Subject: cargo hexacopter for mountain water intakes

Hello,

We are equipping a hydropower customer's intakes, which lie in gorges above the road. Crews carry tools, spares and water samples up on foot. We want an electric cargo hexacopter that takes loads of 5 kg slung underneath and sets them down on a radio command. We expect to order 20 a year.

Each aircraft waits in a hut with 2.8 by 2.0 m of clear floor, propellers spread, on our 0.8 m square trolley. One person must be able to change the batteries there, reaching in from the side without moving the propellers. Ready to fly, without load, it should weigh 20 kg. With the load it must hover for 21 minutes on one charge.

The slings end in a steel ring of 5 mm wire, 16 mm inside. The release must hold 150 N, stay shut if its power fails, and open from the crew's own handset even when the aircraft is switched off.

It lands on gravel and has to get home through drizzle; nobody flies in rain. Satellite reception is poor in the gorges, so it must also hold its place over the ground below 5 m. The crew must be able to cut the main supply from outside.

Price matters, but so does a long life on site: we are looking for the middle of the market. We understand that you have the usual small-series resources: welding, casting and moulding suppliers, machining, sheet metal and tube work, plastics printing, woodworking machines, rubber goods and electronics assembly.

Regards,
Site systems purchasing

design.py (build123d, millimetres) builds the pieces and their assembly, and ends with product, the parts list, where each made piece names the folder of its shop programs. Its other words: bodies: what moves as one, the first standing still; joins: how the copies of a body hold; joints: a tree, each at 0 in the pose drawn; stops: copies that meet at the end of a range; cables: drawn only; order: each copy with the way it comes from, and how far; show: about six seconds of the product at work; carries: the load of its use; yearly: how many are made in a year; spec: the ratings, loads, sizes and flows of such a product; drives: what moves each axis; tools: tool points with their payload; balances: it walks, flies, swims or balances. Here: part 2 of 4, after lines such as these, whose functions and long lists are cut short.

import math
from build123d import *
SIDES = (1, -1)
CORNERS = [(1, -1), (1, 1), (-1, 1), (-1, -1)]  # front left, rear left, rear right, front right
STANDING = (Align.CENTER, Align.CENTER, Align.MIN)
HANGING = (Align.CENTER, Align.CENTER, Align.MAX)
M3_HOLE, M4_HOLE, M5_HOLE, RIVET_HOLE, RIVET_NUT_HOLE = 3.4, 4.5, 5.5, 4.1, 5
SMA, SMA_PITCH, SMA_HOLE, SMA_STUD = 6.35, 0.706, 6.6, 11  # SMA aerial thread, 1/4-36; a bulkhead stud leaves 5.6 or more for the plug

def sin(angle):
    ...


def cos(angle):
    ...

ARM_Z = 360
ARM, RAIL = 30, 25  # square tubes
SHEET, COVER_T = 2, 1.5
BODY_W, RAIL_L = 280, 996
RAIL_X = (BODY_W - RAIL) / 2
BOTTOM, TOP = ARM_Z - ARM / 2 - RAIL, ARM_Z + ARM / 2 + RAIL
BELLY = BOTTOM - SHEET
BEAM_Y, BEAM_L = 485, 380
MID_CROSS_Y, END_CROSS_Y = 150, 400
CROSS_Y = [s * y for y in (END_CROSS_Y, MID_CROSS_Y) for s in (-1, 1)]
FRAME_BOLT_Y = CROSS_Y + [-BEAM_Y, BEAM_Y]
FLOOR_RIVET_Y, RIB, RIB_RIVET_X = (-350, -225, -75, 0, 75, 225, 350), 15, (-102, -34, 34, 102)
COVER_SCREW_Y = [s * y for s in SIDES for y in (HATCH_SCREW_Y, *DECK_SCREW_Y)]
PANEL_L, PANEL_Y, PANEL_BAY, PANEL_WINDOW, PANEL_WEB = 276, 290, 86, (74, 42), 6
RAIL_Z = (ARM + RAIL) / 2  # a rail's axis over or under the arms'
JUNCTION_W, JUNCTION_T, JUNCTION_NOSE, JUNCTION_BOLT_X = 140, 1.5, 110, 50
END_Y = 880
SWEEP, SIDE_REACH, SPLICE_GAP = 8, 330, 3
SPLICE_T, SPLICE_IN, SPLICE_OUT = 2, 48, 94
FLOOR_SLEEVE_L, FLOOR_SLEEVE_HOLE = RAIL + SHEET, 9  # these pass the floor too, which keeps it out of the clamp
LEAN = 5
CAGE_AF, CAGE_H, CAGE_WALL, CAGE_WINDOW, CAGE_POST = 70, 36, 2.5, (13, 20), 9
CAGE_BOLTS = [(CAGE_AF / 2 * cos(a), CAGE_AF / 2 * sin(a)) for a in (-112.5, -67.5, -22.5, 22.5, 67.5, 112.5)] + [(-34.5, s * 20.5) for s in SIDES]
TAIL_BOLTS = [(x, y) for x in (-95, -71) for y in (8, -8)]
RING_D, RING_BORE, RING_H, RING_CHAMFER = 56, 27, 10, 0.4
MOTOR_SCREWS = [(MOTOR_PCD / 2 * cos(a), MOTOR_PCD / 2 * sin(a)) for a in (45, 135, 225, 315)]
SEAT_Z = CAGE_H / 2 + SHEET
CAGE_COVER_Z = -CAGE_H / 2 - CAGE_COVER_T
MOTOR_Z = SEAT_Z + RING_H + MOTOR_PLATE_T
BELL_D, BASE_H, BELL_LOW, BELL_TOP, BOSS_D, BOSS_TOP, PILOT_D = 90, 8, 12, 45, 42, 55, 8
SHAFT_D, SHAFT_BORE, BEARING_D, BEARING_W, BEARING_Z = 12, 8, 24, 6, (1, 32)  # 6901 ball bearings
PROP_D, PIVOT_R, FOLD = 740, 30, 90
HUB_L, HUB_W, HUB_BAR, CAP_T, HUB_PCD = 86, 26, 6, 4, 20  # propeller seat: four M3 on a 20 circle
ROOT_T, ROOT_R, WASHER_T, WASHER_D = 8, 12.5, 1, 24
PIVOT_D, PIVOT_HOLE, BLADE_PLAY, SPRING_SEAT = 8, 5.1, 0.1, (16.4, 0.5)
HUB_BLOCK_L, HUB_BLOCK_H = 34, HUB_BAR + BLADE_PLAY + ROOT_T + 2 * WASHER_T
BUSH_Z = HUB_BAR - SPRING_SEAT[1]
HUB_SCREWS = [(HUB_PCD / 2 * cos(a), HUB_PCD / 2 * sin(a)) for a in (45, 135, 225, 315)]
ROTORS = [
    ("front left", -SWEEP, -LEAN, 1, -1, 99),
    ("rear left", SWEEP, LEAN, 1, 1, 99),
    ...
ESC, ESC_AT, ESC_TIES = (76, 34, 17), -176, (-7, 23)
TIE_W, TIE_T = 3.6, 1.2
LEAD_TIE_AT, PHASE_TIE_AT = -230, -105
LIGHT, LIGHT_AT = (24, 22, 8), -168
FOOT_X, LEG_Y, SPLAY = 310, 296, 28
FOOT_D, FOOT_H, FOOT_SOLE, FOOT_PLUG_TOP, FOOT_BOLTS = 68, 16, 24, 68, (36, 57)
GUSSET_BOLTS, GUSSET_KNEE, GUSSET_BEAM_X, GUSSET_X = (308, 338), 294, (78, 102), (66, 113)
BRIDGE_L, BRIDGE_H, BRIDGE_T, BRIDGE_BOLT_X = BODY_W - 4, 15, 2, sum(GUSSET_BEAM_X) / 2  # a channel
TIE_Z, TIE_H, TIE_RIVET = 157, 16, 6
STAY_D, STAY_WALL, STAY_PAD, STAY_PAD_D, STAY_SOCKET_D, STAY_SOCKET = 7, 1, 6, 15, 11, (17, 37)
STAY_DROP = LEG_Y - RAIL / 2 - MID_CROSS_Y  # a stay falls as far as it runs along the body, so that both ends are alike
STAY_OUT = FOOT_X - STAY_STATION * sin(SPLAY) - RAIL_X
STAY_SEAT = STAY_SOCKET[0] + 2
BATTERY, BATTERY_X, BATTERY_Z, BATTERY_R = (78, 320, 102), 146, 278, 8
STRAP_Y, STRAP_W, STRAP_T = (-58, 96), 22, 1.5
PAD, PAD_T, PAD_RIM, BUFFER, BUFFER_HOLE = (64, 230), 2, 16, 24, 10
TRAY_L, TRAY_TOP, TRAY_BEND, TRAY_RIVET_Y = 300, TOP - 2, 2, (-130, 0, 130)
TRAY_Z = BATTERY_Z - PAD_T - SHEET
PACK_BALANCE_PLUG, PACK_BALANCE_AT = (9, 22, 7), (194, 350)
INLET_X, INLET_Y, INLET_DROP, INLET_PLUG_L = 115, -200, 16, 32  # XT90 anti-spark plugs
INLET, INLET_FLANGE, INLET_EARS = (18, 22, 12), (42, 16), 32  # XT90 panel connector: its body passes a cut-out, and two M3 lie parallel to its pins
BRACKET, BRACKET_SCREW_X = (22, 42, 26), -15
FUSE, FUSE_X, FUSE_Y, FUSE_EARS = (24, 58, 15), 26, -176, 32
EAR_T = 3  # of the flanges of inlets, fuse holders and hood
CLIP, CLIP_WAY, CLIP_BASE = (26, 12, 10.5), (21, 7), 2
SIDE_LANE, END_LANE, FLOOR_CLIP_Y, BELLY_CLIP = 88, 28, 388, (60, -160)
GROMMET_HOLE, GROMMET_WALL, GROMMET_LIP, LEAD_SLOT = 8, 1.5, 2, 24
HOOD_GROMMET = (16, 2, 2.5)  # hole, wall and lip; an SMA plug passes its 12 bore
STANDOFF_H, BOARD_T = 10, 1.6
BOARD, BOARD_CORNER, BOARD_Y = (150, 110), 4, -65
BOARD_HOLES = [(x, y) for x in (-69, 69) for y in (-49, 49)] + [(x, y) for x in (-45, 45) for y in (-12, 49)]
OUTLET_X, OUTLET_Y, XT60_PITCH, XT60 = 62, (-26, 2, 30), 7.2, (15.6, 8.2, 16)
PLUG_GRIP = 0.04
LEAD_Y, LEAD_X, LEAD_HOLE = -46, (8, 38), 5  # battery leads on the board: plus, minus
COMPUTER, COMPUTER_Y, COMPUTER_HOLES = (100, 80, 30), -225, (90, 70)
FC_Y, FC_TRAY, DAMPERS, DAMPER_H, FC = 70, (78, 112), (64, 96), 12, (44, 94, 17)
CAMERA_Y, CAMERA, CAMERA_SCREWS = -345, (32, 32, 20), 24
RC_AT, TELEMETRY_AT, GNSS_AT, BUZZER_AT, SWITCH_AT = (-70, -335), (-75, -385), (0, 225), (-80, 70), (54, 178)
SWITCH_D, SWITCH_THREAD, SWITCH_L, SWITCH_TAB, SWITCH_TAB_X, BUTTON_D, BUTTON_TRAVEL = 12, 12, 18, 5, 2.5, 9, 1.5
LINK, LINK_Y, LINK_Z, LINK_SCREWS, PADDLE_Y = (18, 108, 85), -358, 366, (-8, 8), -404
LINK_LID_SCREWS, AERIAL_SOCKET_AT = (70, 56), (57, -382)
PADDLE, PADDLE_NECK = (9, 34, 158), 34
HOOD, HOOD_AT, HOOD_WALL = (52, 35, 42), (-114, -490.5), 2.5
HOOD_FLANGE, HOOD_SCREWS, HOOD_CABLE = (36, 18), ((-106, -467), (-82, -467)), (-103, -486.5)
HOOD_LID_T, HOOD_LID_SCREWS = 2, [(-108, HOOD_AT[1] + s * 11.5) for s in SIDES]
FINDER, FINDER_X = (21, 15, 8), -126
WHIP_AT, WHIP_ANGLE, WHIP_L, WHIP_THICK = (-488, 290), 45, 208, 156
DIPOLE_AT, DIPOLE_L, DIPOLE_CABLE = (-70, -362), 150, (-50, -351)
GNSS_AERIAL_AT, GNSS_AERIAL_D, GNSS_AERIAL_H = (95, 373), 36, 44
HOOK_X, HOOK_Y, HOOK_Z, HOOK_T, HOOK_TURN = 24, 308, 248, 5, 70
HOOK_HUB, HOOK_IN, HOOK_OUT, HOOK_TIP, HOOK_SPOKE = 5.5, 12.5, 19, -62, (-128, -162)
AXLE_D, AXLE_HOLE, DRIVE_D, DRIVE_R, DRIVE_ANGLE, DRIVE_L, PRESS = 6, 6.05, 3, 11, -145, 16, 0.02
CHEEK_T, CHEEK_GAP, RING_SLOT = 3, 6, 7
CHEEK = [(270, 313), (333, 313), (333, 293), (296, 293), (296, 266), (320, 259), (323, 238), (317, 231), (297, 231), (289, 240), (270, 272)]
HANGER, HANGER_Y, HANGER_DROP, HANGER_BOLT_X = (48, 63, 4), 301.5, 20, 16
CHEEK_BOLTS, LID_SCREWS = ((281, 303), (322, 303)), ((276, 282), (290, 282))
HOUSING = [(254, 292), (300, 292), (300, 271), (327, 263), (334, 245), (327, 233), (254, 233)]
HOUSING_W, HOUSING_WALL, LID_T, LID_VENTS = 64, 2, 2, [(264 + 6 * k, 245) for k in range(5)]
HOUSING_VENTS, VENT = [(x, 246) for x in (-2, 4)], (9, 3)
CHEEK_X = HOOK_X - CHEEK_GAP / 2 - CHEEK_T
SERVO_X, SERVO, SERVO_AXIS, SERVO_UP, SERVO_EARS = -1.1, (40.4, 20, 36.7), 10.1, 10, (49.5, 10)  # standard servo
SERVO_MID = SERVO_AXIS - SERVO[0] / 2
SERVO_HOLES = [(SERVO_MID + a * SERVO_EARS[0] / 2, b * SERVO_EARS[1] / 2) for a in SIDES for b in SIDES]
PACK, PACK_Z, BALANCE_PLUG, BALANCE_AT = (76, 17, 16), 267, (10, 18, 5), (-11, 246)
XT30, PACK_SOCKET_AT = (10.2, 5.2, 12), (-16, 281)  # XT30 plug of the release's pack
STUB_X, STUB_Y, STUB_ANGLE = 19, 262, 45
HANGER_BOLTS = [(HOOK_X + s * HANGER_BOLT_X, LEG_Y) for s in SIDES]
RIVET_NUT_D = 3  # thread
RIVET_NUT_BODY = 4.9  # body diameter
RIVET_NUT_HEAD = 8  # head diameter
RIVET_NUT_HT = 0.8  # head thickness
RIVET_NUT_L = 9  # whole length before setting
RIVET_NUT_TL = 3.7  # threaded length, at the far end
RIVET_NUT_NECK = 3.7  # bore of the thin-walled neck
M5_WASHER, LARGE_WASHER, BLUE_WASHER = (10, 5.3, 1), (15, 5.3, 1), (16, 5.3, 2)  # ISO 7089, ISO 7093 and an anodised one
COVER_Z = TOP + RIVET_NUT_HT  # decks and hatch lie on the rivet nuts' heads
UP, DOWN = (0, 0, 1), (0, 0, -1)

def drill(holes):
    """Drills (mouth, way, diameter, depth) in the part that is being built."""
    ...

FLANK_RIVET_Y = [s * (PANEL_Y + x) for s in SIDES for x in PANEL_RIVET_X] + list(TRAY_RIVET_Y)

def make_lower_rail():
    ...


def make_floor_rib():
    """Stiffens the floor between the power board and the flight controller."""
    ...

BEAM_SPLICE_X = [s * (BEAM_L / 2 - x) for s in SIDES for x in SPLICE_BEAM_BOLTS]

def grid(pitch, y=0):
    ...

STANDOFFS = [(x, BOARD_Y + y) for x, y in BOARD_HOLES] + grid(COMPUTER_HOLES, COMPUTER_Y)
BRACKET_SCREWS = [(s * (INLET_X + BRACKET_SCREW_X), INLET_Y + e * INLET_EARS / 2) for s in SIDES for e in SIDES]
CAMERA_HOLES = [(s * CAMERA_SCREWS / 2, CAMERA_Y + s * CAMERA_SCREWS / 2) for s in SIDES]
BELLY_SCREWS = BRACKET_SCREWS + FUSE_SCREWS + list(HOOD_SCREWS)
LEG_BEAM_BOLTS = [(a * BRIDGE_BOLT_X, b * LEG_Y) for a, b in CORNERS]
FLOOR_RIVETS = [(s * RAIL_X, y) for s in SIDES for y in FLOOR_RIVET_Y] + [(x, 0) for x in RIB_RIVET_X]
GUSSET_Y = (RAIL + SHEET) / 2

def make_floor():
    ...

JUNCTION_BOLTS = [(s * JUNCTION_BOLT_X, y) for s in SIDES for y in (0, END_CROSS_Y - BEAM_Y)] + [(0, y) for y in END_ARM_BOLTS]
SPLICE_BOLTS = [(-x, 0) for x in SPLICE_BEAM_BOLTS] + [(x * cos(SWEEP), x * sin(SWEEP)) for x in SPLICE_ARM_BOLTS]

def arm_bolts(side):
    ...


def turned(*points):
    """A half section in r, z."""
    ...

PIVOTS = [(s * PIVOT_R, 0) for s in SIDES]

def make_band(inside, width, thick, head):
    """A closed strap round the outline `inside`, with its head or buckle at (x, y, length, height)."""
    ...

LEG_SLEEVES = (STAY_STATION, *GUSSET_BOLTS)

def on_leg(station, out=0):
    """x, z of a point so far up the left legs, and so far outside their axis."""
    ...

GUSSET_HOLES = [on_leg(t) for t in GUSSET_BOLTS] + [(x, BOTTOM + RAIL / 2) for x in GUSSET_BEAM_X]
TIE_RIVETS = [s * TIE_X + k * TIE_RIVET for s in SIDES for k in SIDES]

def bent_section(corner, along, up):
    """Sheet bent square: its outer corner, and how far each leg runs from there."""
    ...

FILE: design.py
def make_battery_pad():
    with BuildPart() as pad:
        with BuildSketch():
            RectangleRounded(*PAD, 5)
            RectangleRounded(PAD[0] - 2 * PAD_RIM, PAD[1] - 2 * PAD_RIM, 5, mode=Mode.SUBTRACT)
        extrude(amount=PAD_T)
    return pad.part


def make_battery_buffer():
    """Keeps the pack off a rivet's head."""
    with BuildPart() as buffer:
        with BuildSketch():
            RectangleRounded(BUFFER, BUFFER, 3)
        extrude(amount=BATTERY_X - BODY_W / 2 - SHEET)
        Hole(BUFFER_HOLE / 2)
    return buffer.part


def make_battery():
    with BuildPart() as battery:
        Box(*BATTERY, align=STANDING)
        fillet(battery.edges(), BATTERY_R)
    return battery.part


def make_battery_strap():
    height = BATTERY[2] + PAD_T + SHEET
    with BuildSketch() as inside:
        Rectangle(BATTERY[0], height, align=(Align.CENTER, Align.MIN))
        fillet(inside.vertices().group_by(Axis.Y)[-1], BATTERY_R)
    return make_band(inside.sketch, STRAP_W, STRAP_T, (0, height + 2, 30, 4))


def make_inlet_bracket():
    reach, width, drop = BRACKET
    with BuildPart() as bracket:
        with BuildSketch(Plane.XZ):
            add(bent_section((0, 0), -reach, -drop))
        extrude(amount=width / 2, both=True)
        fillet(bracket.edges().filter_by(Axis.X).group_by(Axis.Z)[0] + bracket.edges().filter_by(Axis.Z).group_by(Axis.X)[0], SHEET)
        with BuildSketch(Plane.YZ):
            with Locations((0, -INLET_DROP)):
                RectangleRounded(INLET[1] + 1, INLET[2] + 1, 1)
                with GridLocations(INLET_EARS, 0, 2, 1):
                    Circle(M3_HOLE / 2)
        extrude(amount=-SHEET, mode=Mode.SUBTRACT)
        drill([((BRACKET_SCREW_X, s * INLET_EARS / 2, 0), DOWN, M3_HOLE, SHEET) for s in SIDES])
    return bracket.part


def make_battery_inlet():
    with BuildPart() as inlet:
        Box(*INLET, align=(Align.MAX, Align.CENTER, Align.CENTER))
        fillet(inlet.edges().filter_by(Axis.X), 1)
        with BuildSketch(Plane.YZ):
            RectangleRounded(*INLET_FLANGE, 4)
            with GridLocations(INLET_EARS, 0, 2, 1):
                Circle(1.6, mode=Mode.SUBTRACT)
        extrude(amount=EAR_T)
        with Locations((EAR_T, 0, 0)):
            Box(20, INLET[1] - 3, INLET[2] - 3, mode=Mode.SUBTRACT)
    return inlet.part


def make_battery_plug():
    with BuildPart() as plug:
        Box(INLET_PLUG_L, INLET[1], INLET[2] - 1, align=(Align.MIN, Align.CENTER, Align.CENTER))
        fillet(plug.edges().filter_by(Axis.X), 4)
        Box(10, INLET[1] - 3 + PLUG_GRIP, INLET[2] - 3 + PLUG_GRIP, align=(Align.MAX, Align.CENTER, Align.CENTER))
    return plug.part


def make_pack_fuse():
    """The holder with its cover shut; a ring lug is bolted to each end of the fuse."""
    with BuildPart() as holder:
        Box(*FUSE, align=HANGING)
        fillet(holder.edges().filter_by(Axis.Z), 4)
        chamfer(holder.edges().group_by(Axis.Z)[0], 2)
        with BuildSketch():
            SlotCenterToCenter(FUSE_EARS, 9)
        extrude(amount=-EAR_T)
        with GridLocations(FUSE_EARS, 0, 2, 1):
            Hole(M3_HOLE / 2)
    return holder.part


def make_cable_clip():
    with BuildPart() as clip:
        Box(*CLIP, align=STANDING)
        fillet(clip.edges().filter_by(Axis.Y).group_by(Axis.Z)[-1], 2)
        with Locations((0, 0, CLIP_BASE)):
            Box(CLIP_WAY[0], CLIP[1], CLIP_WAY[1], align=STANDING, mode=Mode.SUBTRACT)
    return clip.part


def make_grommet(hole, wall=GROMMET_WALL, lip=GROMMET_LIP, length=0):
    """For a round hole or a slot in the floor."""
    with BuildPart() as grommet:
        for across, low, high, mode in ((hole, 0, SHEET, Mode.ADD), (hole + 2 * lip, -wall, 0, Mode.ADD), (hole + 2 * lip, SHEET, SHEET + wall, Mode.ADD),
                                        (hole - 2 * wall, -wall, SHEET + wall, Mode.SUBTRACT)):
            with BuildSketch(Plane.XY.offset(low)):
                if length:
                    SlotCenterToCenter(length, across)
                else:
                    Circle(across / 2)
            extrude(amount=high - low, mode=mode)
    return grommet.part


# ---------------------------------------------------------------- avionics

def make_power_board():
    with BuildPart() as board:
        with BuildSketch():
            RectangleRounded(*BOARD, BOARD_CORNER)
        extrude(amount=BOARD_T)
        with Locations(*BOARD_HOLES):
            Hole(1.6)
        with Locations(*[(s * x, LEAD_Y) for s in SIDES for x in LEAD_X]):
            Hole(LEAD_HOLE / 2)
        with Locations(*[(s * OUTLET_X + pole * XT60_PITCH / 2, y) for s in SIDES for pole in SIDES for y in OUTLET_Y]):
            Hole(2.25)
    return board.part


def xt_outline(size, less=0):
    """XT60 and XT30: two corners are cut, so that it goes in one way only."""
    with BuildSketch() as outline:
        Rectangle(size[0] - less, size[1] - less)
        chamfer(outline.vertices().group_by(Axis.X)[-1], 0.3 * (size[1] - less))
    return outline.sketch


def make_socket(size):
    with BuildPart() as socket:
        extrude(xt_outline(size, 1.6 - PLUG_GRIP), amount=size[2])
        extrude(xt_outline(size), amount=size[2] / 2)
    return socket.part


def make_plug(size):
    with BuildPart() as plug:
        extrude(xt_outline(size), amount=size[2])
        extrude(xt_outline(size, 1.6), amount=size[2] / 2, mode=Mode.SUBTRACT)
    return plug.part


def make_controller_tray():
    with BuildPart() as tray:
        with BuildSketch():
            RectangleRounded(*FC_TRAY, 7)
        extrude(amount=SHEET)
        with Locations(*grid(DAMPERS)):
            Hole(M3_HOLE / 2)
    return tray.part


def make_damper():
    with BuildPart() as damper:
        revolve(turned((0, 5), (1.5, 5), (1.5, 0), (5, 0), (5, 2), (4, DAMPER_H / 2), (5, DAMPER_H - 2), (5, DAMPER_H), (1.5, DAMPER_H), (1.5, DAMPER_H - 5), (0, DAMPER_H - 5)), axis=Axis.Z)
    return damper.part


def make_flight_controller():
    with BuildPart() as controller:
        Box(*FC, align=STANDING)
        Box(38, 38, FC[2] + 14, align=STANDING)  # the heated, damped inertial unit
        chamfer(controller.edges().filter_by(Axis.Z), 2.5)
        with Locations(*[(x, s * y, FC[2]) for x in (-11, 11) for s in SIDES for y in (27, 39)]):
            Box(14, 5, 6, mode=Mode.SUBTRACT)  # keyed sockets
    return controller.part


def make_computer():
    with BuildPart() as computer:
        Box(*COMPUTER[:2], BOARD_T, align=STANDING)
        Box(70, 58, COMPUTER[2], align=STANDING)
        with Locations((0, 0, COMPUTER[2])):
            with GridLocations(6, 0, 11, 1):
                Box(3.5, 58, 30, mode=Mode.SUBTRACT)
        with Locations(*grid(COMPUTER_HOLES)):
            Hole(1.6)
    return computer.part


def make_camera():
    with BuildPart() as camera:
        Box(*CAMERA, align=STANDING)
        fillet(camera.edges().filter_by(Axis.Z), 2)
        Cylinder(7, 8, align=HANGING)
        drill([((x, y - CAMERA_Y, 0), (0, 0, 1), 3, 6) for x, y in CAMERA_HOLES])
    return camera.part


def make_module(length, width, height):
    with BuildPart() as module:
        Box(length, width, height, align=STANDING)
        fillet(module.edges().filter_by(Axis.Z), 2)
    return module.part


def make_buzzer():
    with BuildPart() as buzzer:
        Cylinder(15, 6, align=STANDING)
        with Locations((0, 0, 6)):
            Hole(2, 2)
    return buzzer.part


def make_arming_switch():
    barrel, well = SWITCH_D / 2, -1.1 - BUTTON_TRAVEL
    with BuildPart() as switch:
        revolve(turned((0, well), (BUTTON_D / 2 + 0.1, well), (BUTTON_D / 2 + 0.1, 1.5), (6.2, 1.5), (7, 0.7), (7, 0), (barrel, 0), (barrel, -SWITCH_THREAD), (5, -SWITCH_THREAD),
                       (5, -SWITCH_L), (0, -SWITCH_L)), axis=Axis.Z)
        with Locations(*[(s * SWITCH_TAB_X, 0, -SWITCH_L) for s in SIDES]):
            Box(0.5, 2.2, SWITCH_TAB, align=HANGING)
    return switch.part


def make_arming_button():
    with BuildPart() as button:
        with Locations((0, 0, -1)):
            Cylinder(BUTTON_D / 2, 2.8, align=STANDING)
        fillet(button.edges().sort_by(Axis.Z)[-1], 0.25)
    return button.part


LINK_HOLES = [(-PANEL_Y - PANEL_BAY / 2 - LINK_Y, ARM_Z + z - LINK_Z) for z in LINK_SCREWS]
PADDLE_MOUTH = (LINK[0] / 2, PADDLE_Y - LINK_Y, -LINK[2] / 2)


def make_data_link():
    with BuildPart() as link:
        Box(*LINK, align=(Align.MIN, Align.CENTER, Align.CENTER))
        with Locations((LINK[0], 0, 0)):
            with GridLocations(0, 7, 1, 15):
                Box(6, 3, LINK[2], mode=Mode.SUBTRACT)  # cooling fins
        with Locations(Plane.YZ.offset(LINK[0] - 3)):
            with GridLocations(*LINK_LID_SCREWS, 2, 2):  # the heads of its lid's screws, sunk between the fins
                Cylinder(4, 3, align=STANDING, mode=Mode.SUBTRACT)
                Cylinder(2.75, 2, align=STANDING)
                Cylinder(1.1, 2, align=STANDING, mode=Mode.SUBTRACT)
        drill([((0, y, z), (1, 0, 0), 3, 6) for y, z in LINK_HOLES] + [(PADDLE_MOUTH, (0, 0, 1), SMA, 7)])
    return link.part


def make_paddle_aerial():
    with BuildPart() as aerial:
        with Locations((0, 0, -PADDLE_NECK)):
            Box(*PADDLE, align=HANGING)
        fillet(aerial.edges(), 3.5)
        Cylinder(4.4, PADDLE_NECK + 4, align=HANGING)
        Cylinder(SMA / 2, 6, align=STANDING)
    return aerial.part


def make_sensor_hood():
    """Screwed on from outside by its flange; the lid closes it below."""
    (x, y), height = HOOD_AT, HOOD[2] - HOOD_LID_T
    with BuildPart() as hood:
        with Locations((x, y, 0)):
            Box(*HOOD[:2], height, align=HANGING)
        fillet(hood.edges().filter_by(Axis.Z), 2)
        with BuildSketch():
            with Locations(((HOOD_SCREWS[0][0] + HOOD_SCREWS[1][0]) / 2, HOOD_SCREWS[0][1] - 3)):
                RectangleRounded(*HOOD_FLANGE, 4)
        extrude(amount=-EAR_T)
        with Locations((x, y, -EAR_T)):
            Box(HOOD[0] - 2 * HOOD_WALL, HOOD[1] - 2 * HOOD_WALL, height, align=HANGING, mode=Mode.SUBTRACT)
        with Locations(*[(*spot, -height) for spot in HOOD_LID_SCREWS]):
            Cylinder(4, 8, align=STANDING)
        with BuildSketch(Plane.XZ.offset(HOOD[1] / 2 - y)):
            with Locations((x - 4, -HOOD[2] / 2), (x + 16, -HOOD[2] / 2)):
                RectangleRounded(7, HOOD[2] - 8, 1.5)
        extrude(amount=-HOOD_WALL, mode=Mode.SUBTRACT)
        roof = (((-RAIL_X, -BEAM_Y), LARGE_WASHER[0] + 1), (HOOD_CABLE, HOOD_GROMMET[0] + 2 * HOOD_GROMMET[2] + 0.5), *((spot, M3_HOLE) for spot in HOOD_SCREWS))
        drill([((*spot, 0), DOWN, d, EAR_T) for spot, d in roof] + [((*spot, -height), UP, 4, 8) for spot in HOOD_LID_SCREWS])
        drill([((x + HOOD[0] / 2, WHIP_AT[0], WHIP_AT[1] - BELLY), (-1, 0, 0), SMA_HOLE, HOOD_WALL)])
    return hood.part


def make_hood_lid():
    with BuildPart() as lid:
        with BuildSketch():
            with Locations(HOOD_AT):
                RectangleRounded(*HOOD[:2], 2)
            with Locations((FINDER_X, HOOD_AT[1])):
                SlotOverall(17, 8, mode=Mode.SUBTRACT)  # the range finder's window
        extrude(amount=HOOD_LID_T)
        with Locations(*HOOD_LID_SCREWS):
            Hole(M3_HOLE / 2)
    return lid.part


def make_range_finder():
    with BuildPart() as finder:
        Box(*FINDER, align=STANDING)
        with GridLocations(9, 0, 2, 1):
            Hole(3.5, 1.5)  # sender and receiver look down
    return finder.part


def make_aerial_socket():
    with BuildPart() as socket:
        with BuildSketch():
            RegularPolygon(4, 6, major_radius=False)
        extrude(amount=2)
        Cylinder(2, 7, align=STANDING)
        Cylinder(SMA / 2, SMA_STUD, align=HANGING)
        drill([((0, 0, -SMA_STUD), UP, 4.6, 2)])
    return socket.part


def make_whip_aerial():
    with BuildPart() as aerial:
        Cylinder(SMA / 2, SMA_STUD, align=HANGING)
        Cylinder(4.5, 7, align=STANDING)
        with Locations(Location((0, 0, 7), (0, WHIP_ANGLE, 0))):
            Sphere(5.5)  # the knuckle
            Cone(4.8, 3.8, WHIP_THICK, align=STANDING)
            Cylinder(2.5, WHIP_L, align=STANDING)
    return aerial.part


def make_dipole_aerial():
    with BuildPart() as aerial:
        Box(16, 12, 10, align=HANGING)
        with Locations(Location((0, 0, -7), (0, 90, 0))):
            Cylinder(2.2, DIPOLE_L * 0.6)
            Cylinder(1, DIPOLE_L)
            with Locations(*[(0, 0, s * (DIPOLE_L / 2 - 4)) for s in SIDES]):
                Cylinder(2, 10)
    return aerial.part


def make_satellite_aerial():
    radius = GNSS_AERIAL_D / 2
    with BuildPart() as aerial:
        revolve(turned((0, -SMA_STUD), (SMA / 2, -SMA_STUD), (SMA / 2, 0), (radius + 1.5, 0), (radius + 1.5, 14), (radius, 17), (radius - 0.5, GNSS_AERIAL_H), (0, GNSS_AERIAL_H)), axis=Axis.Z)
        fillet(aerial.edges().group_by(Axis.Z)[-1], 2)
    return aerial.part


# ---------------------------------------------------------------- cargo release

def about_hook(radius, angle):
    return HOOK_Y + radius * cos(angle), HOOK_Z + radius * sin(angle)


HOOK_SEATS = [((HOOK_Y, HOOK_Z), AXLE_D - PRESS), (about_hook(DRIVE_R, DRIVE_ANGLE), DRIVE_D - PRESS)]


def make_release_hanger():
    with BuildPart() as hanger:
        Box(*HANGER, align=HANGING)
        Box(CHEEK_GAP, HANGER[1], HANGER[2] + HANGER_DROP, align=HANGING)
        with Locations(*[(s * HANGER_BOLT_X, LEG_Y - HANGER_Y) for s in SIDES]):
            Hole(M5_HOLE / 2)
        drill([((0, y - HANGER_Y, z - BELLY), (1, 0, 0), M4_HOLE, CHEEK_GAP) for y, z in CHEEK_BOLTS])
    return hanger.part


def make_release_cheek():
    with BuildPart() as cheek:
        with BuildSketch() as outline:
            Polygon(*CHEEK[::-1], align=None)
            fillet(outline.vertices(), 2)
            with Locations((HOOK_Y, HOOK_Z - HOOK_OUT)):
                SlotOverall(2 * (HOOK_OUT - AXLE_D / 2 - 3), RING_SLOT, rotation=90, mode=Mode.SUBTRACT)  # for the load's ring
            with BuildLine(mode=Mode.PRIVATE) as way:
                CenterArc((HOOK_Y, HOOK_Z), DRIVE_R, DRIVE_ANGLE + 2, -HOOK_TURN - 4)
            SlotArc(way.wire(), DRIVE_D + 0.8, mode=Mode.SUBTRACT)
        extrude(amount=CHEEK_T)
        for d, spots in ((AXLE_HOLE, [(HOOK_Y, HOOK_Z)]), (M4_HOLE, CHEEK_BOLTS), (M3_HOLE, LID_SCREWS)):
            with Locations(*spots):
                Hole(d / 2)
    return cheek.part


def make_release_hook():
    """The finger is concentric with the axle: the load can't turn it."""
    near, far = HOOK_SPOKE
    with BuildPart() as hook:
        with BuildSketch():
            with BuildLine():
                CenterArc((HOOK_Y, HOOK_Z), HOOK_OUT, far, HOOK_TIP - far)
                ThreePointArc(about_hook(HOOK_OUT, HOOK_TIP), about_hook((HOOK_IN + HOOK_OUT) / 2, HOOK_TIP + 10), about_hook(HOOK_IN, HOOK_TIP))
                CenterArc((HOOK_Y, HOOK_Z), HOOK_IN, HOOK_TIP, near + 12 - HOOK_TIP)
                ThreePointArc(about_hook(HOOK_IN, near + 12), about_hook((HOOK_IN + HOOK_HUB) / 2, near + 3), about_hook(HOOK_HUB, near + 20))
                CenterArc((HOOK_Y, HOOK_Z), HOOK_HUB, near + 20, 240)
                Polyline(about_hook(HOOK_HUB, near + 260), about_hook(DRIVE_R + 2, far - 8), about_hook(HOOK_OUT, far))
            make_face()
        extrude(amount=HOOK_T)
        for spot, d in HOOK_SEATS:
            with Locations(spot):
                Hole(d / 2)
    return hook.part


def housing_outline(plane, inside=0):
    with BuildSketch(plane) as outline:
        Polygon(*HOUSING[::-1], align=None)
        fillet(outline.vertices(), 3)
        if inside:
            offset(amount=-inside)
    return outline.sketch


def stub_axis(s):
    return (s * STUB_X, STUB_Y, HOUSING[-1][1] + 3), (s * sin(STUB_ANGLE), 0, -cos(STUB_ANGLE))


def make_release_housing():
    left, right = -HOUSING_W / 2, HOUSING_W / 2 - LID_T
    (front, top), low = HOUSING[0], HOUSING[-1][1]
    with BuildPart() as housing:
        extrude(housing_outline(Plane.YZ.offset(left)), amount=right - left)
        extrude(housing_outline(Plane.YZ.offset(left + HOUSING_WALL), HOUSING_WALL), amount=HOUSING_W, mode=Mode.SUBTRACT)
        with BuildSketch(Plane.YZ.offset(SERVO_X)):  # the rib that carries the servo
            add(housing_outline(Plane.XY, 1))
            with Locations((HOOK_Y + SERVO_MID + 5, HOOK_Z)):
                Rectangle(SERVO[0] + 30, SERVO[1] + 10, mode=Mode.INTERSECT)
            with Locations((HOOK_Y + SERVO_MID, HOOK_Z + 10)):
                Rectangle(SERVO[0] + 0.8, SERVO[1] + 20.8, mode=Mode.SUBTRACT)
        extrude(amount=-9)
        with BuildSketch(Plane.YZ.offset(left + 1)):
            with Locations(*LID_SCREWS):  # bosses, webbed to the roof
                Circle(4.5)
                Rectangle(HOUSING_WALL, top - 1 - LID_SCREWS[0][1], align=(Align.CENTER, Align.MIN))
        extrude(amount=CHEEK_X - left - 1)
        with Locations((left, front - 3, top - 3)):  # drip lip
            Box(right - left, 5, 3, align=Align.MIN)
        with Locations(*[stub_axis(s)[0] for s in SIDES]):
            Box(10, 9, 5)
        for y0, y1, z0, z1, x0 in ((CHEEK[0][0] - 1, CHEEK[3][0] + 1, top - 3, top + 1, CHEEK_X - 0.3), (HOOK_Y - HOOK_OUT - 1, HOOK_Y + HOOK_OUT - 3, low - 1, low + 3, CHEEK_X - 8)):
            with Locations((x0, y0, z0)):  # the cheeks pass above, the hook and the ring below
                Box(HOUSING_W, y1 - y0, z1 - z0, align=Align.MIN, mode=Mode.SUBTRACT)
        with Locations(*[(0, front, PACK_Z + s * (PACK[2] / 2 + 0.9)) for s in SIDES]):
            Box(TIE_W + 1, 6, 2.2, mode=Mode.SUBTRACT)
        drill([((CHEEK_X, y, z), (-1, 0, 0), 4, 8) for y, z in LID_SCREWS] + [((SERVO_X, HOOK_Y + y, HOOK_Z + z), (-1, 0, 0), 2.3, 9) for y, z in SERVO_HOLES])
        drill([(*stub_axis(s), 4.1, 9) for s in SIDES])
        with Locations((PACK_SOCKET_AT[0], front, PACK_SOCKET_AT[1])):
            Box(XT30[0] + 0.3, 6, XT30[1] + 0.3, mode=Mode.SUBTRACT)
        with BuildSketch(Plane.XZ.offset(-front)):
            with Locations(*HOUSING_VENTS):
                SlotOverall(*VENT, rotation=90)
        extrude(amount=-HOUSING_WALL, mode=Mode.SUBTRACT)
    return housing.part


def make_release_lid():
    with BuildPart() as lid:
        extrude(housing_outline(Plane.XY), amount=LID_T)
        with BuildSketch():
            with Locations(*LID_VENTS):
                SlotOverall(*VENT, rotation=90)
            with Locations((HOOK_Y, HOOK_Z - HOOK_OUT)):
                SlotOverall(2 * (HOOK_OUT - AXLE_D / 2 - 3), RING_SLOT + 1, rotation=90)  # for the load's ring
            with Locations((HOUSING[3][0] - 5, HOUSING[3][1] - 5)):
                Circle(2)
        extrude(amount=LID_T, mode=Mode.SUBTRACT)
        with Locations(*LID_SCREWS):
            Hole(M3_HOLE / 2)
    return lid.part


def make_servo_case():
    with BuildPart() as case:
        with Locations((SERVO_MID, 0, SERVO_UP)):
            Box(*SERVO, align=HANGING)
        with Locations((SERVO_MID, 0, 0)):
            Box(SERVO_EARS[0] + 5, SERVO[1], 2.5, align=STANDING)
        fillet(case.edges().filter_by(Axis.Z).filter_by(lambda e: e.length < 3), 1.5)
        Cylinder(6.5, SERVO_UP + 1.6, align=STANDING)
        with Locations(*SERVO_HOLES):
            Hole(1.6)  # the bore of the ears' eyelets
        with Locations((0, 0, SERVO_UP + 1.6)):
            Hole(3.05, 4)
    return case.part


def make_servo_horn():
    """The output spline with its slotted metal arm and screw; the slot lets the servo stand 0.7 off the hook's axis."""
    with BuildPart() as horn:
        revolve(turned((0, SERVO_UP - 2.3), (3, SERVO_UP - 2.3), (3, SERVO_UP + 1.7), (4.2, SERVO_UP + 1.7), (4.2, SERVO_UP + 6.6), (2.7, SERVO_UP + 6.6), (2.7, SERVO_UP + 8), (0, SERVO_UP + 8)), axis=Axis.Z)
        with BuildSketch(Plane.XY.offset(SERVO_UP + 3.4)):
            with Locations(((DRIVE_R + 1) / 2, 0)):
                SlotCenterToCenter(DRIVE_R + 1, 6.5)
            with Locations((DRIVE_R, 0)):
                SlotCenterToCenter(1.4, DRIVE_D + 0.04, mode=Mode.SUBTRACT)
        extrude(amount=3.2)
    return horn.part


def make_release_battery():
    with BuildPart() as pack:
        Box(*PACK)
        fillet(pack.edges(), 2)
    return pack.part


def make_pack_tie():
    with BuildSketch() as inside:
        with Locations((HOUSING_WALL / 2, 0)):
            Rectangle(PACK[1] + HOUSING_WALL, PACK[2])
    return make_band(inside.sketch, TIE_W, TIE_T, (-3, -PACK[2] / 2 - 2.3, 6.4, 4.6))


def make_stub_aerial():
    with BuildPart() as aerial:
        with Locations((0, 0, 21)):
            Cylinder(5.5, 15, align=STANDING)
        fillet(aerial.edges().filter_by(GeomType.CIRCLE), 2.5)
        with Locations((0, 0, -4)):
            Cylinder(2, 26, align=STANDING)
    return aerial.part


# ---------------------------------------------------------------- standard parts

def make_cap_screw(d, length):
    with BuildPart() as screw:
        Cylinder({3: 5.5, 4: 7, 5: 8.5}[d] / 2, d, align=STANDING)
        Cylinder(d / 2, length, align=HANGING)
        with BuildSketch(Plane.XY.offset(d)):
            RegularPolygon({3: 2.5, 4: 3, 5: 4}[d] / 2, 6, major_radius=False)
        extrude(amount=-0.55 * d, mode=Mode.SUBTRACT)
    return screw.part


def make_button_screw(d, length, head=5.7, high=1.65, key=2):
    with BuildPart() as screw:
        revolve(turned((0, high), (0.22 * head, high), (0.42 * head, 0.55 * high), (head / 2, 0.15 * high), (head / 2, 0), (d / 2, 0), (d / 2, -length), (0, -length)), axis=Axis.Z)
        with BuildSketch(Plane.XY.offset(high)):
            RegularPolygon(key / 2, 6, major_radius=False)
        extrude(amount=-key / 2, mode=Mode.SUBTRACT)
    return screw.part


def make_nut(d, flats, hexagon, height):
    with BuildPart() as nut:
        with BuildSketch():
            RegularPolygon(flats / 2, 6, major_radius=False)
        extrude(amount=hexagon)
        Cylinder(0.46 * flats, height, align=STANDING)
        Hole(d / 2)
    return nut.part


def make_lock_nut(d):
    return make_nut(d, *{3: (5.5, 2.4, 4), 4: (7, 3.2, 5), 5: (8, 4.7, 6.2)}[d])


def make_pin(d, length):
    with BuildPart() as pin:
        Cylinder(d / 2, length, align=STANDING)
        chamfer(pin.edges().filter_by(GeomType.CIRCLE), d / 10)
    return pin.part


def make_blind_rivet(grip):
    """4 x 8, as set."""
    with BuildPart() as rivet:
        revolve(turned((0, 0.5), (1.2, 0.5), (1.2, 1.7), (2.7, 1.4), (4.2, 0.6), (4.2, 0), (2, 0), (2, -grip), (2.9, -grip), (2.9, -grip - 1.6), (2.1, -grip - 4), (0, -grip - 4)), axis=Axis.Z)
    return rivet.part


def make_insert():
    with BuildPart() as insert:
        Cylinder(2, 6, align=HANGING)
        Hole(1.5)
    return insert.part


def make_rivet_nut():
    with BuildPart() as nut:
        Cylinder(RIVET_NUT_HEAD / 2, RIVET_NUT_HT, align=(Align.CENTER, Align.CENTER, Align.MIN))
        Cylinder(RIVET_NUT_BODY / 2, RIVET_NUT_L - RIVET_NUT_HT, align=(Align.CENTER, Align.CENTER, Align.MAX))
        chamfer(nut.faces().sort_by(Axis.Z)[0].edges(), 0.4)
        with Locations((0, 0, (RIVET_NUT_HT - RIVET_NUT_L) / 2 - 0.3)):
            with PolarLocations(RIVET_NUT_BODY / 2, 24):  # straight knurl
                Box(0.3, 0.06 * RIVET_NUT_BODY, RIVET_NUT_L - RIVET_NUT_HT - 0.6, mode=Mode.SUBTRACT)
        Cylinder(RIVET_NUT_D / 2, 3 * RIVET_NUT_L, mode=Mode.SUBTRACT)
        with Locations((0, 0, RIVET_NUT_HT - RIVET_NUT_L + RIVET_NUT_TL)):  # the neck that folds
            Cylinder(RIVET_NUT_NECK / 2, RIVET_NUT_L, align=(Align.CENTER, Align.CENTER, Align.MIN), mode=Mode.SUBTRACT)
    return nut.part


# ---------------------------------------------------------------- where each copy stands

FLIP = Rot(180, 0, 0)
OUTWARD = Location(Plane.YZ)  # x, y of an outline become y, z
UPRIGHT = Location(Plane.XZ)


def facing(point, way):
    return Location(Plane(point, z_dir=way))


def behind(bolts, grip):
    """The nuts' places."""
    return [bolt * Pos(0, 0, -grip) * FLIP for bolt in bolts]


def turned_to(s):
    """As drawn for the left side or the rear (1), or turned round for the other (-1)."""
    return Rot(0, 0, 90 - 90 * s)


KINKS = [Pos(a * BEAM_L / 2, b * BEAM_Y, ARM_Z) for a, b in CORNERS]
ARMS = [kink * Rot(0, 0, rotor[1]) * Pos(SIDE_REACH, 0, 0) for kink, rotor in zip(KINKS, ROTORS)] + [Rot(0, 0, rotor[1]) * Pos(END_Y, 0, ARM_Z) for rotor in ROTORS[4:]]

MOUNTS = [arm * Rot(lean + 90 - 90 * up, 0, 0) for arm, (_, _, lean, up, _, _) in zip(ARMS, ROTORS)]  # z points from the arm to the motor
MOTORS = [mount * Pos(0, 0, MOTOR_Z) for mount in MOUNTS]
BELLS = [motor * Rot(0, 0, up * (angle - heading)) for motor, (_, heading, _, up, _, angle) in zip(MOTORS, ROTORS)]
HUBS = [bell * Pos(0, 0, BOSS_TOP) for bell in BELLS]
BLADES = [[hub * Rot(0, 0, turn) * Pos(PIVOT_R, 0, HUB_BLOCK_H - WASHER_T - ROOT_T / 2) * Rot(90 - 90 * rotor[3], 0, 0) for turn in (0, 180)] for hub, rotor in zip(HUBS, ROTORS)]
CONTROLLERS = [arm * Rot(0 if up > 0 else -90 * lean / LEAN, 0, 0) * Pos(ESC_AT, 0, 0) for arm, (_, _, lean, up, _, _) in zip(ARMS, ROTORS)]
SPLICES = [kink * turned_to(a) * Rot(90 - 90 * a * b, 0, 0) for kink, (a, b) in zip(KINKS, CORNERS)]
JUNCTIONS = [turned_to(s) * Pos(0, BEAM_Y, ARM_Z) for s in (-1, 1)]
FEET = [Pos(a * FOOT_X, b * LEG_Y, 0) * turned_to(a) for a, b in CORNERS]
LEGS = [foot * Rot(0, -SPLAY, 0) for foot in FEET]
STAY_TOPS = [Vector(a * RAIL_X, b * MID_CROSS_Y, BELLY) for a, b in CORNERS]
STAY_FEET = [top + Vector(a * STAY_OUT, b * STAY_DROP, -STAY_DROP) for top, (a, b) in zip(STAY_TOPS, CORNERS)]
SERVO_PLACE = Pos(SERVO_X, HOOK_Y, HOOK_Z) * OUTWARD
BOARD_PLACE = Pos(0, BOARD_Y, BOTTOM + STANDOFF_H)
OUTLETS = [BOARD_PLACE * Pos(s * OUTLET_X, y, BOARD_T) * turned_to(s) for s in SIDES for y in OUTLET_Y]
HOOD_WHIP = Location(Plane((HOOD_AT[0] + HOOD[0] / 2, *WHIP_AT), x_dir=DOWN, z_dir=(1, 0, 0)))
LINK_PLACE = Pos(BODY_W / 2 + SHEET, LINK_Y, LINK_Z)
RAILS = [Pos(s * RAIL_X, 0, ARM_Z) * Rot(0, 0, 90 * s) for s in SIDES]
LEG_BEAMS = [turned_to(s) * Pos(0, LEG_Y, BOTTOM + RAIL / 2) for s in (-1, 1)]
STAY_ENDS = [p for top, foot, (a, b) in zip(STAY_TOPS, STAY_FEET, CORNERS)
             for p in (Location(Plane(top, x_dir=(a * STAY_OUT, b * STAY_DROP, 0), z_dir=DOWN)), Location(Plane(foot, x_dir=(-a * STAY_OUT, 0, STAY_DROP), z_dir=(0, -b, 0))))]
PACK_SOCKET = Pos(PACK_SOCKET_AT[0], HOUSING[0][0] + XT30[2] / 2 - 1, PACK_SOCKET_AT[1]) * UPRIGHT
SWITCH_PLACE = Pos(*SWITCH_AT, COVER_Z + COVER_T)
BRACKETS = [Pos(s * INLET_X, INLET_Y, BELLY) * turned_to(s) for s in SIDES]
INLETS = [bracket * Pos(0, 0, -INLET_DROP) for bracket in BRACKETS]
GUSSET_SEATS = [facing((a * x, b * (LEG_Y + RAIL / 2 + SHEET), z), (0, b, 0)) for a, b in CORNERS for x, z in GUSSET_HOLES]
BLUE_SEAT = GUSSET_SEATS[1]  # the upper bolt of the front left leg
BRIDGE_TOP, HOOD_LID_Z = BOTTOM + RAIL + BRIDGE_T, BELLY - HOOD[2]


def frame_bolts(under_stays):
    return [(s * RAIL_X, y) for s in SIDES for y in FRAME_BOLT_Y if (abs(y) == MID_CROSS_Y) == under_stays]


def both_sides(spots, half):
    """Washers over and under a joint of the arms."""
    return [Pos(spot.position + Vector(0, 0, s * half)) * Rot(90 - 90 * s, 0, 0) for spot in spots for s in SIDES]


FRAME_BOLTS = frame_bolts(False) + frame_bolts(True)

# Pieces that go in at several steps
WHERE = {
    "Blind rivet": {"floor": [Pos(x, y, BELLY) * FLIP for x, y in FLOOR_RIVETS],
                    "bridge": [Pos(a * RAIL_X, b * LEG_Y, BRIDGE_TOP) for a, b in CORNERS],
                    "flank": [facing((a * (BODY_W / 2 + SHEET), y, ARM_Z + s * RAIL_Z), (a, 0, 0)) for a in SIDES for y in FLANK_RIVET_Y for s in SIDES]},
    "Washer": {"splice": both_sides([splice * Pos(x, y, 0) for splice in SPLICES for x, y in SPLICE_BOLTS], ARM / 2 + SPLICE_T),
               "junction": both_sides([junction * Pos(x, y, 0) for junction in JUNCTIONS for x, y in JUNCTION_BOLTS], ARM / 2 + JUNCTION_T),
               "frame": [Pos(x, y, TOP) for x, y in FRAME_BOLTS],
               "stay": [end * Pos(0, 0, STAY_PAD) for end in STAY_ENDS] + [facing(foot + Vector(0, b * RAIL, 0), (0, b, 0)) for foot, (_, b) in zip(STAY_FEET, CORNERS)],
               "pivot": [hub * Pos(x, y, 0) * side for hub in HUBS for side in (Pos(0, 0, HUB_BLOCK_H + CAP_T), FLIP) for x, y in PIVOTS]},
    "Large washer": {"leg beam": [Pos(x, y, 0) * side for x, y in LEG_BEAM_BOLTS for side in (Pos(0, 0, BRIDGE_TOP), Pos(0, 0, BELLY) * FLIP)],
                     "hanger": [Pos(x, y, BRIDGE_TOP) for x, y in HANGER_BOLTS], "frame": [Pos(x, y, BELLY) * FLIP for x, y in frame_bolts(False)]},
    "Cable clip": {"floor": [Pos(END_LANE, s * FLOOR_CLIP_Y, BOTTOM) for s in SIDES] + [Pos(s * BELLY_CLIP[0], BELLY_CLIP[1], BELLY) * FLIP for s in SIDES],
                   "tube": [Pos(x, y, ARM_Z + ARM / 2) for x, y in [(s * SIDE_LANE, y) for y in CROSS_Y for s in SIDES]
                            + [(x, s * MID_CROSS_Y) for s in SIDES for x in (0, END_LANE)] + [(-END_LANE, -MID_CROSS_Y)]]},
}


def from_above(mount, up, spots, low, high):
    """Bolts through a mount's stack, heads uppermost."""
    return [mount * (Pos(x, y, high) if up > 0 else Pos(x, y, low) * FLIP) for x, y in spots]


AT = {
    **{name: [place for places in where.values() for place in places] for name, where in WHERE.items()},
    "Floor": [Pos(0, 0, BELLY)],
    "Floor rib": [Pos(0, 0, BOTTOM + RIB / 2)],
    "Lower rail": [Pos(0, 0, -RAIL_Z) * rail for rail in RAILS],
    "Upper rail": [Pos(0, 0, RAIL_Z) * rail for rail in RAILS],
    "Rail plug": [Location(Plane((a * RAIL_X, b * RAIL_L / 2, ARM_Z + s * RAIL_Z), x_dir=(1, 0, 0), z_dir=(0, b, 0))) for s in (-1, 1) for a, b in CORNERS],
    "Cross beam": JUNCTIONS,
    "Cross tube": [Pos(0, y, ARM_Z) for y in CROSS_Y],
    "Junction plate": [junction * Pos(0, 0, z) for junction in JUNCTIONS for z in (-ARM / 2 - JUNCTION_T, ARM / 2)],
    "Junction bolt": [junction * Pos(x, y, ARM / 2 + JUNCTION_T + M5_WASHER[2]) for junction in JUNCTIONS for x, y in JUNCTION_BOLTS],
    "Front deck": [turned_to(-1) * Pos(0, 0, COVER_Z)],
    "Rear deck": [Pos(0, 0, COVER_Z)],
    "Frame bolt": [Pos(x, y, TOP + M5_WASHER[2]) for x, y in FRAME_BOLTS],
    "Frame nut": [Pos(x, y, BELLY - LARGE_WASHER[2]) * FLIP for x, y in frame_bolts(False)] + [Pos(x, y, BELLY - STAY_PAD - M5_WASHER[2]) * FLIP for x, y in frame_bolts(True)],
    "Hatch": [Pos(0, 0, COVER_Z)],
    "Rivet nut": [Pos(s * RAIL_X, y, TOP) for s in SIDES for y in COVER_SCREW_Y],
    "Cover screw, thread lock": [Pos(s * RAIL_X, y, COVER_Z + COVER_T) for s in SIDES for y in COVER_SCREW_Y],
    "Side panel": [Location(Plane((a * BODY_W / 2, b * PANEL_Y, ARM_Z), x_dir=(0, b, 0), z_dir=(a, 0, 0))) for a, b in CORNERS],
    "Battery tray": [turned_to(s) for s in SIDES],
    "Battery pad": [Pos(s * (BATTERY_X + BATTERY[0] / 2), 0, BATTERY_Z - PAD_T) for s in SIDES],
    "Battery buffer": [turned_to(s) * Pos(BODY_W / 2 + SHEET, y, ARM_Z - RAIL_Z) * OUTWARD for s in SIDES for y in TRAY_RIVET_Y],
    "Battery": [Pos(s * (BATTERY_X + BATTERY[0] / 2), 0, BATTERY_Z) for s in SIDES],
    "Battery strap": [Pos(s * (BATTERY_X + BATTERY[0] / 2), y, TRAY_Z) * UPRIGHT for s in SIDES for y in STRAP_Y],
    "Battery balance plug": [Pos(s * PACK_BALANCE_AT[0], -BATTERY[1] / 2, PACK_BALANCE_AT[1]) * UPRIGHT for s in SIDES],
    "Inlet bracket": BRACKETS,
    "Battery inlet": INLETS,
    "Inlet bolt": [inlet * facing((EAR_T, s * INLET_EARS / 2, 0), (1, 0, 0)) for inlet in INLETS for s in SIDES],
    "Battery plug": [inlet * Pos(EAR_T, 0, 0) for inlet in INLETS],
    "Pack fuse": [Pos(s * FUSE_X, FUSE_Y, BELLY) for s in SIDES],
    "Grommet": [Pos(*DIPOLE_CABLE, BELLY)],
    "Hood grommet": [Pos(*HOOD_CABLE, BELLY)],
    "Slot grommet": [Pos(0, BOARD_Y + LEAD_Y, BELLY)],
    "Belly screw": [Pos(*spot, BELLY - (SHEET if spot in BRACKET_SCREWS else EAR_T)) * FLIP for spot in BELLY_SCREWS],
    "Belly nut": [Pos(x, y, BOTTOM) for x, y in BELLY_SCREWS],
    # arms
    "Splice plate": [Pos(0, 0, s * (ARM + SPLICE_T) / 2) * splice for splice in SPLICES for s in (-1, 1)],
    "Splice bolt": [Pos((splice * Pos(x, y, 0)).position + Vector(0, 0, ARM / 2 + SPLICE_T + M5_WASHER[2])) for splice in SPLICES for x, y in SPLICE_BOLTS],
    "Side arm left lean": ARMS[0:4:2],
    "Side arm right lean": ARMS[1:4:2],
    "Nose arm": ARMS[4:5],
    "Tail arm": ARMS[5:],
    "Cage left lean": [mount for mount, rotor in zip(MOUNTS, ROTORS) if rotor[2] < 0],
    "Cage right lean": [mount for mount, rotor in zip(MOUNTS, ROTORS) if rotor[2] > 0],
    "Post sleeve": [mount * Pos(x, y, -CAGE_H / 2) for mount in MOUNTS for x, y in CAGE_BOLTS + TAIL_BOLTS],
    "Cage seat plate": [mount * Pos(0, 0, CAGE_H / 2) for mount in MOUNTS],
    "Cage cover plate": [mount * Pos(0, 0, CAGE_COVER_Z) for mount in MOUNTS],
    "Cage bolt": [p for mount, rotor in zip(MOUNTS, ROTORS) for p in from_above(mount, rotor[3], CAGE_BOLTS, CAGE_COVER_Z, SEAT_Z)],
    "Tail bolt": [p for mount, rotor in zip(MOUNTS, ROTORS) for p in from_above(mount, rotor[3], TAIL_BOLTS, CAGE_COVER_Z, MOTOR_Z)],
    "Motor ring": [mount * Pos(0, 0, SEAT_Z) for mount in MOUNTS],
    "Tail spacer": [mount * Pos(0, 0, SEAT_Z) for mount in MOUNTS],
    "Tail sleeve": [mount * Pos(x, y, SEAT_Z) for mount in MOUNTS for x, y in TAIL_BOLTS],
    "Motor plate": [mount * Pos(0, 0, SEAT_Z + RING_H) for mount in MOUNTS],
    "Motor screw, thread lock": [mount * Pos(x, y, CAGE_H / 2) * FLIP for mount in MOUNTS for x, y in MOTOR_SCREWS],
    "Motor base": MOTORS,
    "Motor stator": MOTORS,
    "Motor winding": MOTORS,
    "Motor bearing": [motor * Pos(0, 0, z) for motor in MOTORS for z in BEARING_Z],
    "Motor bell": BELLS,
    "Motor magnets": BELLS,
    "Motor shaft": BELLS,
    "Propeller hub": HUBS,
    "Hub cap": [hub * Pos(0, 0, HUB_BLOCK_H) for hub in HUBS],
    "Hub screw, thread lock": [hub * Pos(x, y, HUB_BLOCK_H + CAP_T) for hub in HUBS for x, y in HUB_SCREWS],
    "Pivot bush": [hub * Pos(x, y, BUSH_Z) for hub in HUBS for x, y in PIVOTS],
    "Disc spring": [hub * Pos(x, y, BUSH_Z) for hub in HUBS for x, y in PIVOTS],
    "Pivot screw": [hub * Pos(x, y, HUB_BLOCK_H + CAP_T + M5_WASHER[2]) for hub in HUBS for x, y in PIVOTS],
    "Pivot nut": [hub * Pos(x, y, -M5_WASHER[2]) * FLIP for hub in HUBS for x, y in PIVOTS],
    "Blade washer": [hub * Pos(x, y, z) for hub in HUBS for z in (HUB_BAR + BLADE_PLAY, HUB_BLOCK_H - WASHER_T) for x, y in PIVOTS],
    "Propeller blade anticlockwise": [p for pair, rotor in zip(BLADES, ROTORS) if rotor[4] > 0 for p in pair],
    "Propeller blade clockwise": [p for pair, rotor in zip(BLADES, ROTORS) if rotor[4] < 0 for p in pair],
    "Speed controller": [place * Pos(0, 0, ARM / 2) for place in CONTROLLERS],
    "Controller tie": [place * Pos(x, 0, 0) * OUTWARD for place in CONTROLLERS for x in ESC_TIES],
    "Lead tie": [place * OUTWARD for arm, controller, (_, _, lean, up, _, _) in zip(ARMS, CONTROLLERS, ROTORS)
                 for place in (controller * Pos(LEAD_TIE_AT - ESC_AT, 0, 0), arm * Pos(PHASE_TIE_AT, 0, 0) * Rot(90 * up * lean / LEAN, 0, 0))],
    "Navigation light": [ARMS[0] * Pos(LIGHT_AT, -ARM / 2, 0) * UPRIGHT],
    # landing gear
    "Leg beam": LEG_BEAMS,
    "Leg beam bridge": [beam * Pos(0, 0, RAIL / 2) for beam in LEG_BEAMS],
    "Leg beam bolt": [Pos(x, y, BRIDGE_TOP + LARGE_WASHER[2]) for x, y in LEG_BEAM_BOLTS],
    "Leg gusset": [Pos(0, b * LEG_Y + s * GUSSET_Y, 0) * turned_to(a) * UPRIGHT for a, b in CORNERS for s in SIDES],
    "Gusset bolt": [seat * Pos(0, 0, BLUE_WASHER[2] if seat is BLUE_SEAT else 0) for seat in GUSSET_SEATS],
    "Blue washer": [BLUE_SEAT],
    "Gusset nut": behind(GUSSET_SEATS, RAIL + 2 * SHEET),
    "Leg left hand": LEGS[0::2],
    "Leg right hand": LEGS[1::2],
    "Foot": FEET,
    "Foot bolt": [facing((a * on_leg(t)[0], b * LEG_Y - RAIL / 2, on_leg(t)[1]), (0, -1, 0)) for a, b in CORNERS for t in FOOT_BOLTS],
    "Leg tie": [Pos(0, s * (LEG_Y - GUSSET_Y), TIE_Z) * UPRIGHT for s in (-1, 1)],
    "Tie rivet": [facing((x, s * (LEG_Y - RAIL / 2 - SHEET), TIE_Z), (0, -s, 0)) for s in (-1, 1) for x in TIE_RIVETS],
    "Stay": [facing(top, foot - top) * Pos(0, 0, STAY_SEAT) for top, foot in zip(STAY_TOPS, STAY_FEET)],
    "Stay end": STAY_ENDS,
    "Pad sleeve": STAY_ENDS,
    "Stay bolt": [facing(foot + Vector(0, b * (RAIL + M5_WASHER[2]), 0), (0, b, 0)) for foot, (_, b) in zip(STAY_FEET, CORNERS)],
    # avionics
    "Standoff": [Pos(x, y, BOTTOM) for x, y in STANDOFFS],
    "Damper": [Pos(x, y, BOTTOM) for x, y in grid(DAMPERS, FC_Y)],
    "Floor screw, thread lock": [Pos(x, y, BELLY) * FLIP for x, y in STANDOFFS + grid(DAMPERS, FC_Y) + CAMERA_HOLES],
    "Board screw, thread lock": [Pos(x, y, BOTTOM + STANDOFF_H + BOARD_T) for x, y in STANDOFFS] + [Pos(x, y, BOTTOM + DAMPER_H + SHEET) for x, y in grid(DAMPERS, FC_Y)],
    "Power board": [BOARD_PLACE],
    "Power socket": OUTLETS,
    "Power plug": [outlet * Pos(0, 0, XT60[2] / 2) for outlet in OUTLETS],
    "Controller tray": [Pos(0, FC_Y, BOTTOM + DAMPER_H)],
    "Flight controller": [Pos(0, FC_Y, BOTTOM + DAMPER_H + SHEET)],
    "Companion computer": [Pos(0, COMPUTER_Y, BOTTOM + STANDOFF_H)],
    "Navigation camera": [Pos(0, CAMERA_Y, BOTTOM)],
    "Control receiver": [Pos(*RC_AT, BOTTOM)],
    "Telemetry radio": [Pos(*TELEMETRY_AT, BOTTOM)],
    "Satellite receiver": [Pos(*GNSS_AT, BOTTOM)],
    "Buzzer": [Pos(*BUZZER_AT, BOTTOM)],
    "Arming switch": [SWITCH_PLACE],
    "Arming button": [SWITCH_PLACE],
    "Switch nut": [Pos(*SWITCH_AT, COVER_Z) * FLIP],
    "Data link": [LINK_PLACE],
    "Data link screw, thread lock": [LINK_PLACE * facing((-SHEET, y, z), (-1, 0, 0)) for y, z in LINK_HOLES],
    "Paddle aerial": [LINK_PLACE * Pos(PADDLE_MOUTH)],
    "Sensor hood": [Pos(0, 0, BELLY)],
    "Hood insert": [Pos(*spot, HOOD_LID_Z + HOOD_LID_T) * FLIP for spot in HOOD_LID_SCREWS],
    "Hood lid": [Pos(0, 0, HOOD_LID_Z)],
    "Hood screw, thread lock": [Pos(*spot, HOOD_LID_Z) * FLIP for spot in HOOD_LID_SCREWS],
    "Range finder": [Pos(FINDER_X, HOOD_AT[1], HOOD_LID_Z + HOOD_LID_T)],
    "Aerial socket": [Pos(*AERIAL_SOCKET_AT, BOTTOM)],
    "Whip aerial": [HOOD_WHIP],
    "Dipole aerial": [Pos(*DIPOLE_AT, BELLY)],
    "Satellite aerial": [Pos(*GNSS_AERIAL_AT, COVER_Z + COVER_T)],
    "Aerial nut": [HOOD_WHIP * Pos(0, 0, -HOOD_WALL) * FLIP, Pos(*GNSS_AERIAL_AT, COVER_Z) * FLIP, Pos(*AERIAL_SOCKET_AT, BELLY) * FLIP],
    # cargo release
    "Release hanger": [Pos(HOOK_X, HANGER_Y, BELLY)],
    "Hanger bolt": [Pos(x, y, BRIDGE_TOP + LARGE_WASHER[2]) for x, y in HANGER_BOLTS],
    "Release cheek": [Pos(CHEEK_X + k * (CHEEK_T + CHEEK_GAP), 0, 0) * OUTWARD for k in (0, 1)],
    "Cheek bolt": [facing((HOOK_X + CHEEK_GAP / 2 + CHEEK_T, y, z), (1, 0, 0)) for y, z in CHEEK_BOLTS],
    "Cheek spacer": [facing((CHEEK_X + CHEEK_T, y, z), (1, 0, 0)) for y, z in LID_SCREWS],
    "Release hook": [Pos(HOOK_X - HOOK_T / 2, 0, 0) * OUTWARD],
    "Hook axle": [facing((CHEEK_X, HOOK_Y, HOOK_Z), (1, 0, 0))],
    "Drive pin": [facing((HOOK_X + HOOK_T / 2 - DRIVE_L, *about_hook(DRIVE_R, DRIVE_ANGLE)), (1, 0, 0))],
    "Release housing": [Pos(0, 0, 0)],
    "Release lid": [Pos(HOUSING_W / 2 - LID_T, 0, 0) * OUTWARD],
    "Lid insert": [facing((CHEEK_X, y, z), (1, 0, 0)) for y, z in LID_SCREWS],
    "Lid screw, thread lock": [facing((HOUSING_W / 2, y, z), (1, 0, 0)) for y, z in LID_SCREWS],
    "Servo case": [SERVO_PLACE],
    "Servo horn": [SERVO_PLACE * Rot(0, 0, DRIVE_ANGLE)],
    "Servo screw": [SERVO_PLACE * Pos(x, y, 2.5) for x, y in SERVO_HOLES],
    "Release receiver": [Pos(HOUSING_WALL - HOUSING_W / 2, 270, 270.3) * OUTWARD],
    "Release battery": [Pos(0, HOUSING[0][0] - PACK[1] / 2, PACK_Z)],
    "Pack tie": [Pos(0, HOUSING[0][0] - PACK[1] / 2, PACK_Z) * OUTWARD],
    "Release socket": [PACK_SOCKET],
    "Release plug": [PACK_SOCKET * Pos(0, 0, XT30[2] / 2)],
    "Balance plug": [Pos(BALANCE_AT[0], HOUSING[0][0], BALANCE_AT[1]) * UPRIGHT],
    "Stub aerial": [facing(*stub_axis(s)) for s in SIDES],
}
for nut, bolt, grip in (("Junction nut", "Junction bolt", ARM + 2 * (JUNCTION_T + M5_WASHER[2])), ("Splice nut", "Splice bolt", ARM + 2 * (SPLICE_T + M5_WASHER[2])),
                        ("Cage nut", "Cage bolt", SEAT_Z - CAGE_COVER_Z), ("Tail nut", "Tail bolt", MOTOR_Z - CAGE_COVER_Z), ("Foot nut", "Foot bolt", RAIL), ("Inlet nut", "Inlet bolt", EAR_T + SHEET),
                        ("Leg beam nut", "Leg beam bolt", BRIDGE_T + FLOOR_SLEEVE_L + 2 * LARGE_WASHER[2]), ("Hanger nut", "Hanger bolt", LARGE_WASHER[2] + BRIDGE_T + FLOOR_SLEEVE_L + HANGER[2]),
                        ("Stay nut", "Stay bolt", RAIL + STAY_PAD + 2 * M5_WASHER[2]), ("Cheek nut", "Cheek bolt", CHEEK_GAP + 2 * CHEEK_T)):
    AT[nut] = behind(AT[bolt], grip)


def share(name, k=0, of=1):
    """The names of the k-th of so many equal shares of a piece's copies."""
    count = len(AT[name]) // of
    return [f"{name}-{k * count + i + 1}" for i in range(count)]


def standing(places, z):
    return [Pos(x, 0, z) for x in places]


CROSS_TUBES, LEGS_BY_HAND = share("Cross beam") + share("Cross tube"), share("Leg left hand") + share("Leg right hand")
SLEEVES = {}  # a tube's copy, and the sleeves that are bonded into it
for sleeve, tubes, spots in (
        ("Floor sleeve", share("Lower rail"), standing(FRAME_BOLT_Y, RAIL / 2 - FLOOR_SLEEVE_L)),
        ("Floor sleeve", share("Leg beam"), standing((-BRIDGE_BOLT_X, BRIDGE_BOLT_X), RAIL / 2 - FLOOR_SLEEVE_L)),
        ("Floor sleeve", ["Leg beam-2"], standing([x for x, _ in HANGER_BOLTS], RAIL / 2 - FLOOR_SLEEVE_L)),
        ("Rail sleeve", share("Upper rail"), standing(FRAME_BOLT_Y, -RAIL / 2)),
        ("Rail sleeve", share("Leg beam"), [Pos(s * x, RAIL / 2, 0) * UPRIGHT for s in SIDES for x in GUSSET_BEAM_X]),
        ("Rail sleeve", LEGS_BY_HAND, [Pos(0, RAIL / 2, t) * UPRIGHT for t in LEG_SLEEVES]),
        ("Arm sleeve", CROSS_TUBES, standing((-RAIL_X, RAIL_X), -ARM / 2)),
        ("Dowel sleeve", share("Cross beam") + ["Cross tube-1", "Cross tube-2"], standing((-JUNCTION_BOLT_X, JUNCTION_BOLT_X), 0)),
        ("Dowel sleeve", share("Cross beam"), standing(BEAM_SPLICE_X, 0)),
        ("Dowel sleeve", share("Side arm left lean") + share("Side arm right lean"), standing(arm_bolts(side=True), 0)),
        ("Dowel sleeve", ["Nose arm-1", "Tail arm-1"], standing(arm_bolts(side=False), 0))):
    for tube in tubes:
        piece, _, number = tube.rpartition("-")
        for spot in spots:
            AT.setdefault(sleeve, []).append(AT[piece][int(number) - 1] * spot)
            SLEEVES.setdefault(tube, []).append(f"{sleeve}-{len(AT[sleeve])}")


def copies(name, piece):
    return [place * piece for place in AT[name]]


if __name__ == "__main__":
    nut3, nut4, nut5 = make_lock_nut(3), make_lock_nut(4), make_lock_nut(5)
    bolt40, bolt45, screw3 = make_cap_screw(5, 40), make_cap_screw(5, 45), make_button_screw(3, 6)
    assembly = Compound(children=[
        *copies("Floor", make_floor()),  # Floor
        *copies("Floor rib", make_floor_rib()),  # Floor rib
        *copies("Lower rail", make_lower_rail()),  # Lower rail
